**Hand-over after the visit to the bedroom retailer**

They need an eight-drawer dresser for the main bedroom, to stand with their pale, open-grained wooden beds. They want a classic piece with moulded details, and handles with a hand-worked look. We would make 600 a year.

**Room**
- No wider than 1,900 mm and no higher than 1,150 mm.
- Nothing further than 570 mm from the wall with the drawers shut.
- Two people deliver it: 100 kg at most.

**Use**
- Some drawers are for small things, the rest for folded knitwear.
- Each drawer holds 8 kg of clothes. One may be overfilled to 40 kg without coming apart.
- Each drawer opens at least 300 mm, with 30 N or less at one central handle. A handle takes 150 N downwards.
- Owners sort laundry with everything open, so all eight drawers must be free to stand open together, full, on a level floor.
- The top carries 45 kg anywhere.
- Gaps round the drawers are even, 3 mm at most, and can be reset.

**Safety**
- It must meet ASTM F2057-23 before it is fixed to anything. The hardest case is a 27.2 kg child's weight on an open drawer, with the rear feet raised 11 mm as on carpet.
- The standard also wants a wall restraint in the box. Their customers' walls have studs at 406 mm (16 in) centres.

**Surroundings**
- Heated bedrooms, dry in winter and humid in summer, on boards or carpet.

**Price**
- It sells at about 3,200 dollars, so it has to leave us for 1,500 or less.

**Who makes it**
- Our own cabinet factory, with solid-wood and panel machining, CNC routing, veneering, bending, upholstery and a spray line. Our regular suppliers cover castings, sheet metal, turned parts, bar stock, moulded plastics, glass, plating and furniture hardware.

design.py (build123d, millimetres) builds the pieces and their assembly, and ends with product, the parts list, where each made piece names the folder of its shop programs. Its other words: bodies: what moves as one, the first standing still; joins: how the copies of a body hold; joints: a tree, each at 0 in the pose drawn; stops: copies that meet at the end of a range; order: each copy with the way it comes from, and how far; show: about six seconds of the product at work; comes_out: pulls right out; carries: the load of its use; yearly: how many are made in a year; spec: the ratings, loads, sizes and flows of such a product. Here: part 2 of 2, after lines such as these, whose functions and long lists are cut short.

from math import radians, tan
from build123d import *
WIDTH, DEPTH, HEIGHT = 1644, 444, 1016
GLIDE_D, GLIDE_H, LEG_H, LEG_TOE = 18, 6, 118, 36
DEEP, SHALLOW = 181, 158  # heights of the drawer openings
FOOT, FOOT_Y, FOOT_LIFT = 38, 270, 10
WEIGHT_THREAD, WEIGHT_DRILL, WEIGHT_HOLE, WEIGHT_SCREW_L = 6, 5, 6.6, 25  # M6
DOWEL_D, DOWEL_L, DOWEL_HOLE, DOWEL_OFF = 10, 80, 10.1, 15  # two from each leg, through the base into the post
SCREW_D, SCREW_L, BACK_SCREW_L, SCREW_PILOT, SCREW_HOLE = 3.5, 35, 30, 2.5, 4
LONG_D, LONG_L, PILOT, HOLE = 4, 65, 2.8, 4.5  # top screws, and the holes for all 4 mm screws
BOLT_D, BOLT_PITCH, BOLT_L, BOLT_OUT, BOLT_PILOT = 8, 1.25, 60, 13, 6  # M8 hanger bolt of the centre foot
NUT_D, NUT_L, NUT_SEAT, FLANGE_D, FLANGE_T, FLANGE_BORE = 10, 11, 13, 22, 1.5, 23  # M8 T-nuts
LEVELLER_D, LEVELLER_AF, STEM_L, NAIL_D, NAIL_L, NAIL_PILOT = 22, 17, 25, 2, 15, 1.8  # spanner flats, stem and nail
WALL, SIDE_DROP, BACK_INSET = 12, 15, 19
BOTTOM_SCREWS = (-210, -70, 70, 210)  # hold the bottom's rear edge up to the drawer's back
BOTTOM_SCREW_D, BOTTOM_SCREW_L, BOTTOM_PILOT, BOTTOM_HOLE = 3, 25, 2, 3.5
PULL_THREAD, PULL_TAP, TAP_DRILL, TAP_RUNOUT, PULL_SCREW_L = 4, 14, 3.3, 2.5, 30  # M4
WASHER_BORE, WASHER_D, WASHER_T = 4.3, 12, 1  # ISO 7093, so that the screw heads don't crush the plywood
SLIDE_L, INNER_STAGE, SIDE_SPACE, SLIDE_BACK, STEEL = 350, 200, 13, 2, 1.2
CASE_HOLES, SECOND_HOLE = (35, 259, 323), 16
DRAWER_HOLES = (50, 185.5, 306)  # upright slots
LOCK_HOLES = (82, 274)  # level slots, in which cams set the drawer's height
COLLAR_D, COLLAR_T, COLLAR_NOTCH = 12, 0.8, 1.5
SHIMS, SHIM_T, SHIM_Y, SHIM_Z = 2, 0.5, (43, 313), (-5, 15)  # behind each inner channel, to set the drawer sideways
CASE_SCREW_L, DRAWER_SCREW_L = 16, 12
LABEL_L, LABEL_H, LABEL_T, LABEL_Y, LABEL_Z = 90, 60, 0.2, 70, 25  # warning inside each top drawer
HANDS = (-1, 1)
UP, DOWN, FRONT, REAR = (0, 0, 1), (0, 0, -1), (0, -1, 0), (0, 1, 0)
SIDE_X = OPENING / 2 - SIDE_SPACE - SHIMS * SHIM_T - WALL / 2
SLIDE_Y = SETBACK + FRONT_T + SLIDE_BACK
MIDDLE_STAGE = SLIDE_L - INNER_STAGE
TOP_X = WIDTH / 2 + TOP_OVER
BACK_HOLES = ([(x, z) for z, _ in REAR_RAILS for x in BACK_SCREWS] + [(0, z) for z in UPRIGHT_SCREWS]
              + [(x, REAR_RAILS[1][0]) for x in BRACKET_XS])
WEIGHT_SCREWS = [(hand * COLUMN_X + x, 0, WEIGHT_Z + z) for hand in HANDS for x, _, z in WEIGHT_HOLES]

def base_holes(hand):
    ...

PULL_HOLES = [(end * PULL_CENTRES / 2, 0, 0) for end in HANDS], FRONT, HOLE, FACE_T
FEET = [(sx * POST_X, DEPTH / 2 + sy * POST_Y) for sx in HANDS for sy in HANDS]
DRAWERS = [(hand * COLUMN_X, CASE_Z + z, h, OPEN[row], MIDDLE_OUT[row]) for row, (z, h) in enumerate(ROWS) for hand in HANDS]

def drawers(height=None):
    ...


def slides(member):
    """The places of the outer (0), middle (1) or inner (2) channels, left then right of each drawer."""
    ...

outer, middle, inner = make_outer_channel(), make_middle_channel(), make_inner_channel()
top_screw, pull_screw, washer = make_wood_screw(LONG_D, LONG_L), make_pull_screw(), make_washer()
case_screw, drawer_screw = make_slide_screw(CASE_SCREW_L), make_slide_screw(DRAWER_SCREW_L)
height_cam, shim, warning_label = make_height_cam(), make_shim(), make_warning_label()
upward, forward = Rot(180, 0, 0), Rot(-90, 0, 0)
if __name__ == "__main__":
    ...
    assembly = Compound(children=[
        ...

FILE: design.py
        *[at * Pos(point) * forward * washer for at, _ in drawers() for point in PULL_HOLES[0]],  # Pull washer
        *[at * Pos(x, WASHER_T, 0) * forward * pull_screw for at, _ in drawers() for x, _, _ in PULL_HOLES[0]],  # Pull screw
        *[at * outer for at in slides(0)],  # Outer channel

        *[at * middle for at in slides(1)],  # Middle channel
        *[at * inner for at in slides(2)],  # Inner channel
        *[at * Pos(STEEL, y + (SECOND_HOLE if i % 4 == 2 else 0), 0) * Rot(0, 90, 0) * case_screw
          for i, at in enumerate(slides(0)) for y in CASE_HOLES],  # Case slide screw
        *[at * Pos(SIDE_SPACE - STEEL, y, 0) * Rot(0, -90, 0) * drawer_screw
          for at in slides(2) for y in DRAWER_HOLES],  # Drawer slide screw
        *[at * Pos(SIDE_SPACE - STEEL, y, 0) * Rot(0, -90, 0) * height_cam
          for at in slides(2) for y in LOCK_HOLES],  # Height cam
        *[at * Pos(SIDE_SPACE - STEEL - COLLAR_T, y, 0) * Rot(0, -90, 0) * drawer_screw
          for at in slides(2) for y in LOCK_HOLES],  # Locking screw
        *[at * Pos(hand * (SIDE_X + (WALL + SHIM_T) / 2 + i * SHIM_T), SLIDE_BACK, 0) * shim
          for at, _ in drawers() for hand in HANDS for i in range(SHIMS)],  # Shim
        *[at * Pos(WALL / 2 - SIDE_X, LABEL_Y, LABEL_Z) * warning_label for at, _ in drawers(SHALLOW)],  # Warning label
    ])


# How it goes together
joins, bodies, joints, stops = [], {"case": []}, {}, []


def copies(name, count, batch=0):
    return [f"{name}-{batch * count + i + 1}" for i in range(count)]


def put(names, way, travel=60, **held):
    """One step of assembly; glue= or press= lists the copies that it is joined to."""
    names = [names] if isinstance(names, str) else names
    joins.extend([name, other, how] for name in names for how, others in held.items() for other in others)
    return {"put": names, "from": way, "travel": travel}


def end_steps(i, side, outward):
    front, rear, panel = f"{side} front post-1", f"{side} rear post-1", f"End panel-{i + 1}"
    upper, lower, bearers = f"Upper end rail-{i + 1}", f"Lower end rail-{i + 1}", copies("Side bearer", 4, i)
    base, dowels = f"{side} base moulding-1", copies("Leg dowel", 4, i)
    joins.extend([front, rail, "glue"] for rail in ["Front top rail-1", "Front bottom rail-1"] + copies("Drawer rail", 3))
    joins.extend([rear, rail, "glue"] for rail in ["Rear top rail-1", "Rear bottom rail-1"])
    return [{"group": f"{side} end", "steps": [
                {"put": [rear]},
                put([upper, lower] + bearers, FRONT, glue=[rear]),
                put(panel, FRONT, DEPTH, glue=[rear, upper, lower]),
                put(front, FRONT, glue=[upper, lower, panel] + bearers),
                put(copies("Long bead", 2, i), outward, glue=[panel]),
                put(copies("Short bead", 2, i), outward, glue=[panel])]},
            put(f"@{side} end", outward, 100),
            put(f"Corner block-{i + 1}", UP, glue=[upper, "Front top rail-1"]),
            put(f"Corner block-{i + 3}", UP, glue=[upper, "Rear top rail-1"]),
            put(dowels[:2], DOWN, glue=[front]),
            put(dowels[2:], DOWN, glue=[rear]),
            put(base, DOWN, glue=[lower, front, rear] + dowels),
            put(f"{side} crown-1", outward, glue=[upper])]


def leg_steps(i):
    leg, base = f"Leg-{i + 1}", f"{('Left', 'Right')[i // 2]} base moulding-1"
    return [put(leg, DOWN, glue=copies("Leg dowel", 2, i) + [base]),
            put(f"Glide-{i + 1}", DOWN, press=[leg])]  # nailed


def slide_steps(j):
    """Screws one slide to the case, less its inner channel, with the middle channel drawn right out."""
    middle, inward = f"Middle channel-{j + 1}", (-HANDS[j % 2], 0, 0)
    return [put([f"Outer channel-{j + 1}", middle], inward),
            {**put(copies("Case slide screw", 3, j), inward), "aside": {middle: [0, DRAWERS[j // 2][-1] - MIDDLE_STAGE, 0]}}]


def drawer_steps(i):
    """Builds and hangs one drawer, and lists its bodies, joints and stops."""
    x, z, h, out, middle_out = DRAWERS[i]
    n = i + 1
    size, k = ("Deep", i) if h == DEEP else ("Shallow", i - len(drawers(DEEP)))
    front, left, right, back = [f"{size} {name}-{k + 1}" for name in ("drawer front", "left side", "right side", "drawer back")]
    bottom = f"Drawer bottom-{n}"
    outers, middles, inners = [copies(f"{name} channel", 2, i) for name in ("Outer", "Middle", "Inner")]
    box = [{"put": [front]},
           put([left, right], DOWN, 200, glue=[front]),
           put(bottom, REAR, DEPTH, glue=[front, left, right]),
           put(back, UP, 200, glue=[left, right, bottom]),
           put(copies("Bottom screw", len(BOTTOM_SCREWS), i), DOWN),
           put(f"Stiffener-{n}", DOWN, glue=[bottom]),
           put(copies("Long frame strip", 2, i), FRONT, glue=[front]),
           put(copies(f"{size} frame strip", 2, k), FRONT, glue=[front]),
           put(f"Pull-{n}", FRONT),
           put(copies("Pull washer", 2, i), REAR),
           put(copies("Pull screw", 2, i), REAR)]
    for j, hand in enumerate(HANDS):
        box += [*[put(name, (hand, 0, 0)) for name in copies("Shim", SHIMS, 2 * i + j)],
                put(inners[j], (hand, 0, 0)), put(copies("Drawer slide screw", 3, 2 * i + j), (hand, 0, 0)),
                put(copies("Height cam", len(LOCK_HOLES), 2 * i + j), (hand, 0, 0)),
                put(copies("Locking screw", len(LOCK_HOLES), 2 * i + j), (hand, 0, 0))]
    # The drawer is tried in the case, and taken out again to set its cams and shims; that trial is left out
    if h == SHALLOW:
        box.append(put(f"Warning label-{k + 1}", (1, 0, 0), glue=[left]))
    drawer, left_runner, right_runner = f"drawer {n}", f"left runner {n}", f"right runner {n}"
    for body, on, members, shut, stage, pair in (
            (right_runner, "case", middles[1:], middle_out, MIDDLE_STAGE, [middles[1], outers[1]]),
            (left_runner, "case", middles[:1], middle_out, MIDDLE_STAGE, [middles[0], outers[0]]),
            (drawer, left_runner, [name for step in box for name in step["put"]], out - middle_out, INNER_STAGE, [inners[0], middles[0]])):
        bodies[body] = members
        joints[body] = {"name": body, "type": "slide", "on": on, "moves": body, "axis": FRONT, "range": [-shut, stage - shut],
                        "at": [x + (SIDE_X + WALL) * (1 if body == right_runner else -1), SLIDE_Y, z]}
        stops.extend({"joint": body, "at": at, "between": pair} for at in joints[body]["range"])
    # One pull gives the whole 350 stroke: the drawer rides on both runners, draws them out and pushes them home together,
    # and comes right out once its release levers are pressed. Here each runner is a joint of its own
    joints[left_runner]["after"] = {name: joints[name]["range"][1] for name in (right_runner, drawer)}
    return [{"group": f"box {n}", "steps": box}, put(f"@box {n}", FRONT, DEPTH)]


def moved(numbers, end=None):
    names = [f"{body} {n}" for n in numbers for body in ("drawer", "left runner", "right runner")]
    return {name: 0 if end is None else joints[name]["range"][end] for name in names}


case_brackets, wall_brackets = copies("Restraint bracket", 2), copies("Restraint bracket", 2, 1)
straps = copies("Restraint strap", 2)
joins += [[*pair, "linked"] for pair in zip(2 * straps, case_brackets + wall_brackets)]

order = [
    {"put": ["Front bottom rail-1"]},
    put("Sill-1", REAR, glue=["Front bottom rail-1"]),
    put("Tee nut-1", UP, press=["Sill-1"]),
    put("Dust panel-1", REAR, DEPTH, glue=["Front bottom rail-1", "Sill-1"]),
    put("Front upright-1", UP, glue=["Front bottom rail-1"]),
    put(copies("Drawer rail", 3) + ["Front top rail-1"], FRONT, glue=["Front upright-1"]),
    put(copies("Centre bearer", 4), REAR, DEPTH, glue=["Front upright-1"]),
    put("Rear upright-1", REAR, glue=copies("Centre bearer", 4)),
    put("Rear top rail-1", REAR, glue=["Rear upright-1"]),
    put("Rear bottom rail-1", REAR, glue=["Rear upright-1", "Sill-1", "Dust panel-1"]),
    *end_steps(0, "Left", (-1, 0, 0)),
    *end_steps(1, "Right", (1, 0, 0)),
    {"group": "top", "steps": [{"put": ["Front edging-1"]}, put("Top panel-1", UP, glue=["Front edging-1"]),
                               put(copies("End edging", 2), UP, glue=["Top panel-1"])]},
    put("@top", UP),
    put(copies("Top screw", 8) + copies("Block screw", 4), DOWN, 70),
    put("Front crown-1", FRONT, glue=["Front top rail-1", "Front edging-1"]),
    *[put(f"{side} crown cap-1", FRONT, glue=[f"{side} front post-1", "Front edging-1"]) for side in ("Left", "Right")],
    put("Front base moulding-1", DOWN, glue=["Front bottom rail-1"]),
    put(copies("Base screw", 2 * len(base_holes(1)[0])), DOWN),
    *[step for i in range(len(FEET)) for step in leg_steps(i)],
    {"group": "foot", "steps": [{"put": ["Centre foot-1"]}, put("Hanger bolt-1", UP),
                                put("Tee nut-2", DOWN, press=["Centre foot-1"]), put("Leveller-1", DOWN)]},
    put("@foot", DOWN),  # screwed in
    *[step for j in range(2 * len(DRAWERS)) for step in slide_steps(j)],
    put(copies("Counterweight", 2), REAR),
    put("Back-1", REAR, glue=["Left rear post-1", "Right rear post-1"]),
    put(case_brackets, REAR),
    put(copies("Back screw", len(BACK_HOLES)) + copies("Weight screw", len(WEIGHT_SCREWS)), REAR),
    *[step for i in range(len(DRAWERS)) for step in drawer_steps(i)],
    # The owner fixes these to wall studs with the kit's 50 mm screws; the wall and those screws are left out
    put(wall_brackets, REAR),
    {"put": straps, "in_place": "threaded"}]


def made(material, finish, *names):
    return {name: {"folder": name.lower().replace(" ", "_"), "material": material, "finish": finish} for name in names}


def thread(male, d, pitch, start, end):
    return {"male": male, "d": d, "pitch": pitch, "from": [0, 0, start], "to": [0, 0, end]}


def slide_screw(length):
    return {"bought": f"low pan head wood screw 4x{length}", "material": "steel", "finish": "zinc steel",
            "threads": [thread(True, 4, -1.8, 0, -length)]}


# Case and drawers are sanded and finished once they are glued up; here each piece carries its own finish
WHITEWASH, PALE = "#cfcbc2 whitewashed oak", "#d9d8d3 paint"
SLIDE = {"bought": "full-extension ball-bearing drawer slide 350 mm, 45.7 x 12.7, 45 kg, with hold-in catch, release lever and height cams",
         "material": "steel", "finish": "blackened steel"}

product = {
    "name": "Eight-drawer double dresser",
    "yearly": 600,

    "pieces": {
        **made("oak", WHITEWASH, "Left front post", "Right front post", "Left rear post", "Right rear post", "Upper end rail",
               "Lower end rail", "Long bead", "Short bead", "Front top rail", "Front bottom rail", "Drawer rail", "Front upright",
               "Front edging", "End edging", "Front crown", "Left crown", "Right crown", "Left crown cap", "Right crown cap",
               "Left base moulding", "Right base moulding", "Front base moulding", "Leg", "Centre foot", "Long frame strip",
               "Deep frame strip", "Shallow frame strip"),
        **made("oak", "oak", "Rear top rail", "Rear bottom rail", "Rear upright", "Side bearer", "Centre bearer", "Sill",
               "Corner block", "Stiffener"),
        **made("plywood", WHITEWASH, "End panel", "Top panel", "Deep drawer front", "Shallow drawer front"),  # oak-veneered board
        **made("plywood", PALE, "Deep left side", "Deep right side", "Shallow left side", "Shallow right side",
               "Deep drawer back", "Shallow drawer back", "Drawer bottom", "Dust panel", "Back"),
        "Pull": {"folder": "pull", "material": "aluminium A356", "finish": "nickel"},
        **made("mild steel S235", "black paint", "Counterweight"),
        **made("steel", "zinc steel", "Shim"),
        "Outer channel": {**SLIDE, "grams": 175},
        "Middle channel": {**SLIDE, "grams": 150},
        "Inner channel": {**SLIDE, "grams": 95},
        "Height cam": {**SLIDE, "grams": 1},
        "Warning label": {"bought": f"printed nylon warning label {LABEL_L} x {LABEL_H}, permanent adhesive", "material": "PA6",
                          "finish": "white plastic", "grams": 1},
        "Case slide screw": slide_screw(CASE_SCREW_L),
        "Drawer slide screw": slide_screw(DRAWER_SCREW_L),
        "Locking screw": slide_screw(DRAWER_SCREW_L),
        "Pull screw": {"bought": f"ISO7045 M{PULL_THREAD}x{PULL_SCREW_L}"},
        "Pull washer": {"bought": "large plain washer 4.3 x 12 x 1", "material": "steel", "finish": "zinc steel"},
        "Top screw": {"bought": f"WOOD {LONG_D}x{LONG_L}"},
        "Back screw": {"bought": f"WOOD {SCREW_D}x{BACK_SCREW_L}"},
        "Block screw": {"bought": f"WOOD {SCREW_D}x{SCREW_L}"},
        "Base screw": {"bought": f"WOOD {SCREW_D}x{SCREW_L}"},
        "Bottom screw": {"bought": f"WOOD {BOTTOM_SCREW_D}x{BOTTOM_SCREW_L}"},
        "Weight screw": {"bought": f"ISO7045 M{WEIGHT_THREAD}x{WEIGHT_SCREW_L}"},
        "Leg dowel": {"bought": f"fluted beech dowel {DOWEL_D} x {DOWEL_L}", "material": "beech", "finish": "beech"},
        "Hanger bolt": {"bought": "hanger bolt M8x60", "material": "steel", "finish": "zinc steel",
                        "threads": [thread(True, BOLT_D, BOLT_PITCH, 0, BOLT_OUT), thread(True, BOLT_D, -3.6, 0, BOLT_OUT - BOLT_L)]},
        "Tee nut": {"bought": "four-prong T-nut M8x11", "material": "steel", "finish": "zinc steel",
                    "threads": [thread(False, BOLT_D, BOLT_PITCH, FLANGE_T - NUT_L, FLANGE_T)]},
        "Glide": {"bought": "nail-on furniture glide 18 mm", "material": "PA6", "finish": "black plastic", "grams": 2},

        "Leveller": {"bought": f"levelling foot M8x25 with {LEVELLER_AF} mm spanner flats", "material": "steel", "finish": "black plastic", "grams": 14,
                     "threads": [thread(True, BOLT_D, BOLT_PITCH, GLIDE_H, GLIDE_H + STEM_L)]},
        "Restraint bracket": {"bought": "furniture tip restraint bracket", "material": "steel", "finish": "zinc steel"},
        "Restraint strap": {"bought": "locking nylon strap (cable tie) 9 x 2, 780 N", "material": "PA6", "finish": "white plastic",
                            "grams": 2}},
    "bodies": {**bodies, "leveller": ["Leveller-1"]},
    "joins": joins,
    # The leveller sets from 2.5 up to 10 down with its nut fully engaged, and then unscrews.
    "joints": [*joints.values(), {"name": "level", "type": "screw", "on": "case", "moves": "leveller", "at": [0, FOOT_Y, 0],
                                  "axis": UP, "pitch": BOLT_PITCH, "range": [-6840, 720], "comes_out": True}],
    "stops": stops,
    "order": order,
    "show": [{"move": moved(range(1, 9), 0), "seconds": 1.8},
             {"move": moved((4, 7), 1), "seconds": 1.3},
             {"move": moved((4, 7), 0), "seconds": 1.3},
             {"move": moved(range(1, 9)), "seconds": 1.8}],
    "carries": [{"on": ["Top panel-1"], "newtons": 500},
                {"on": copies("Drawer bottom", len(DRAWERS)), "newtons": 100 * len(DRAWERS)}],  # 10 kg of clothes in each drawer
    "spec": {"size": [2 * TOP_X, None, HEIGHT],
             "loads": [{"on": "Drawer bottom-1", "newtons": 440, "way": DOWN},  # the slides' rating
                       {"on": "Pull-1", "newtons": 200, "way": DOWN}]}}
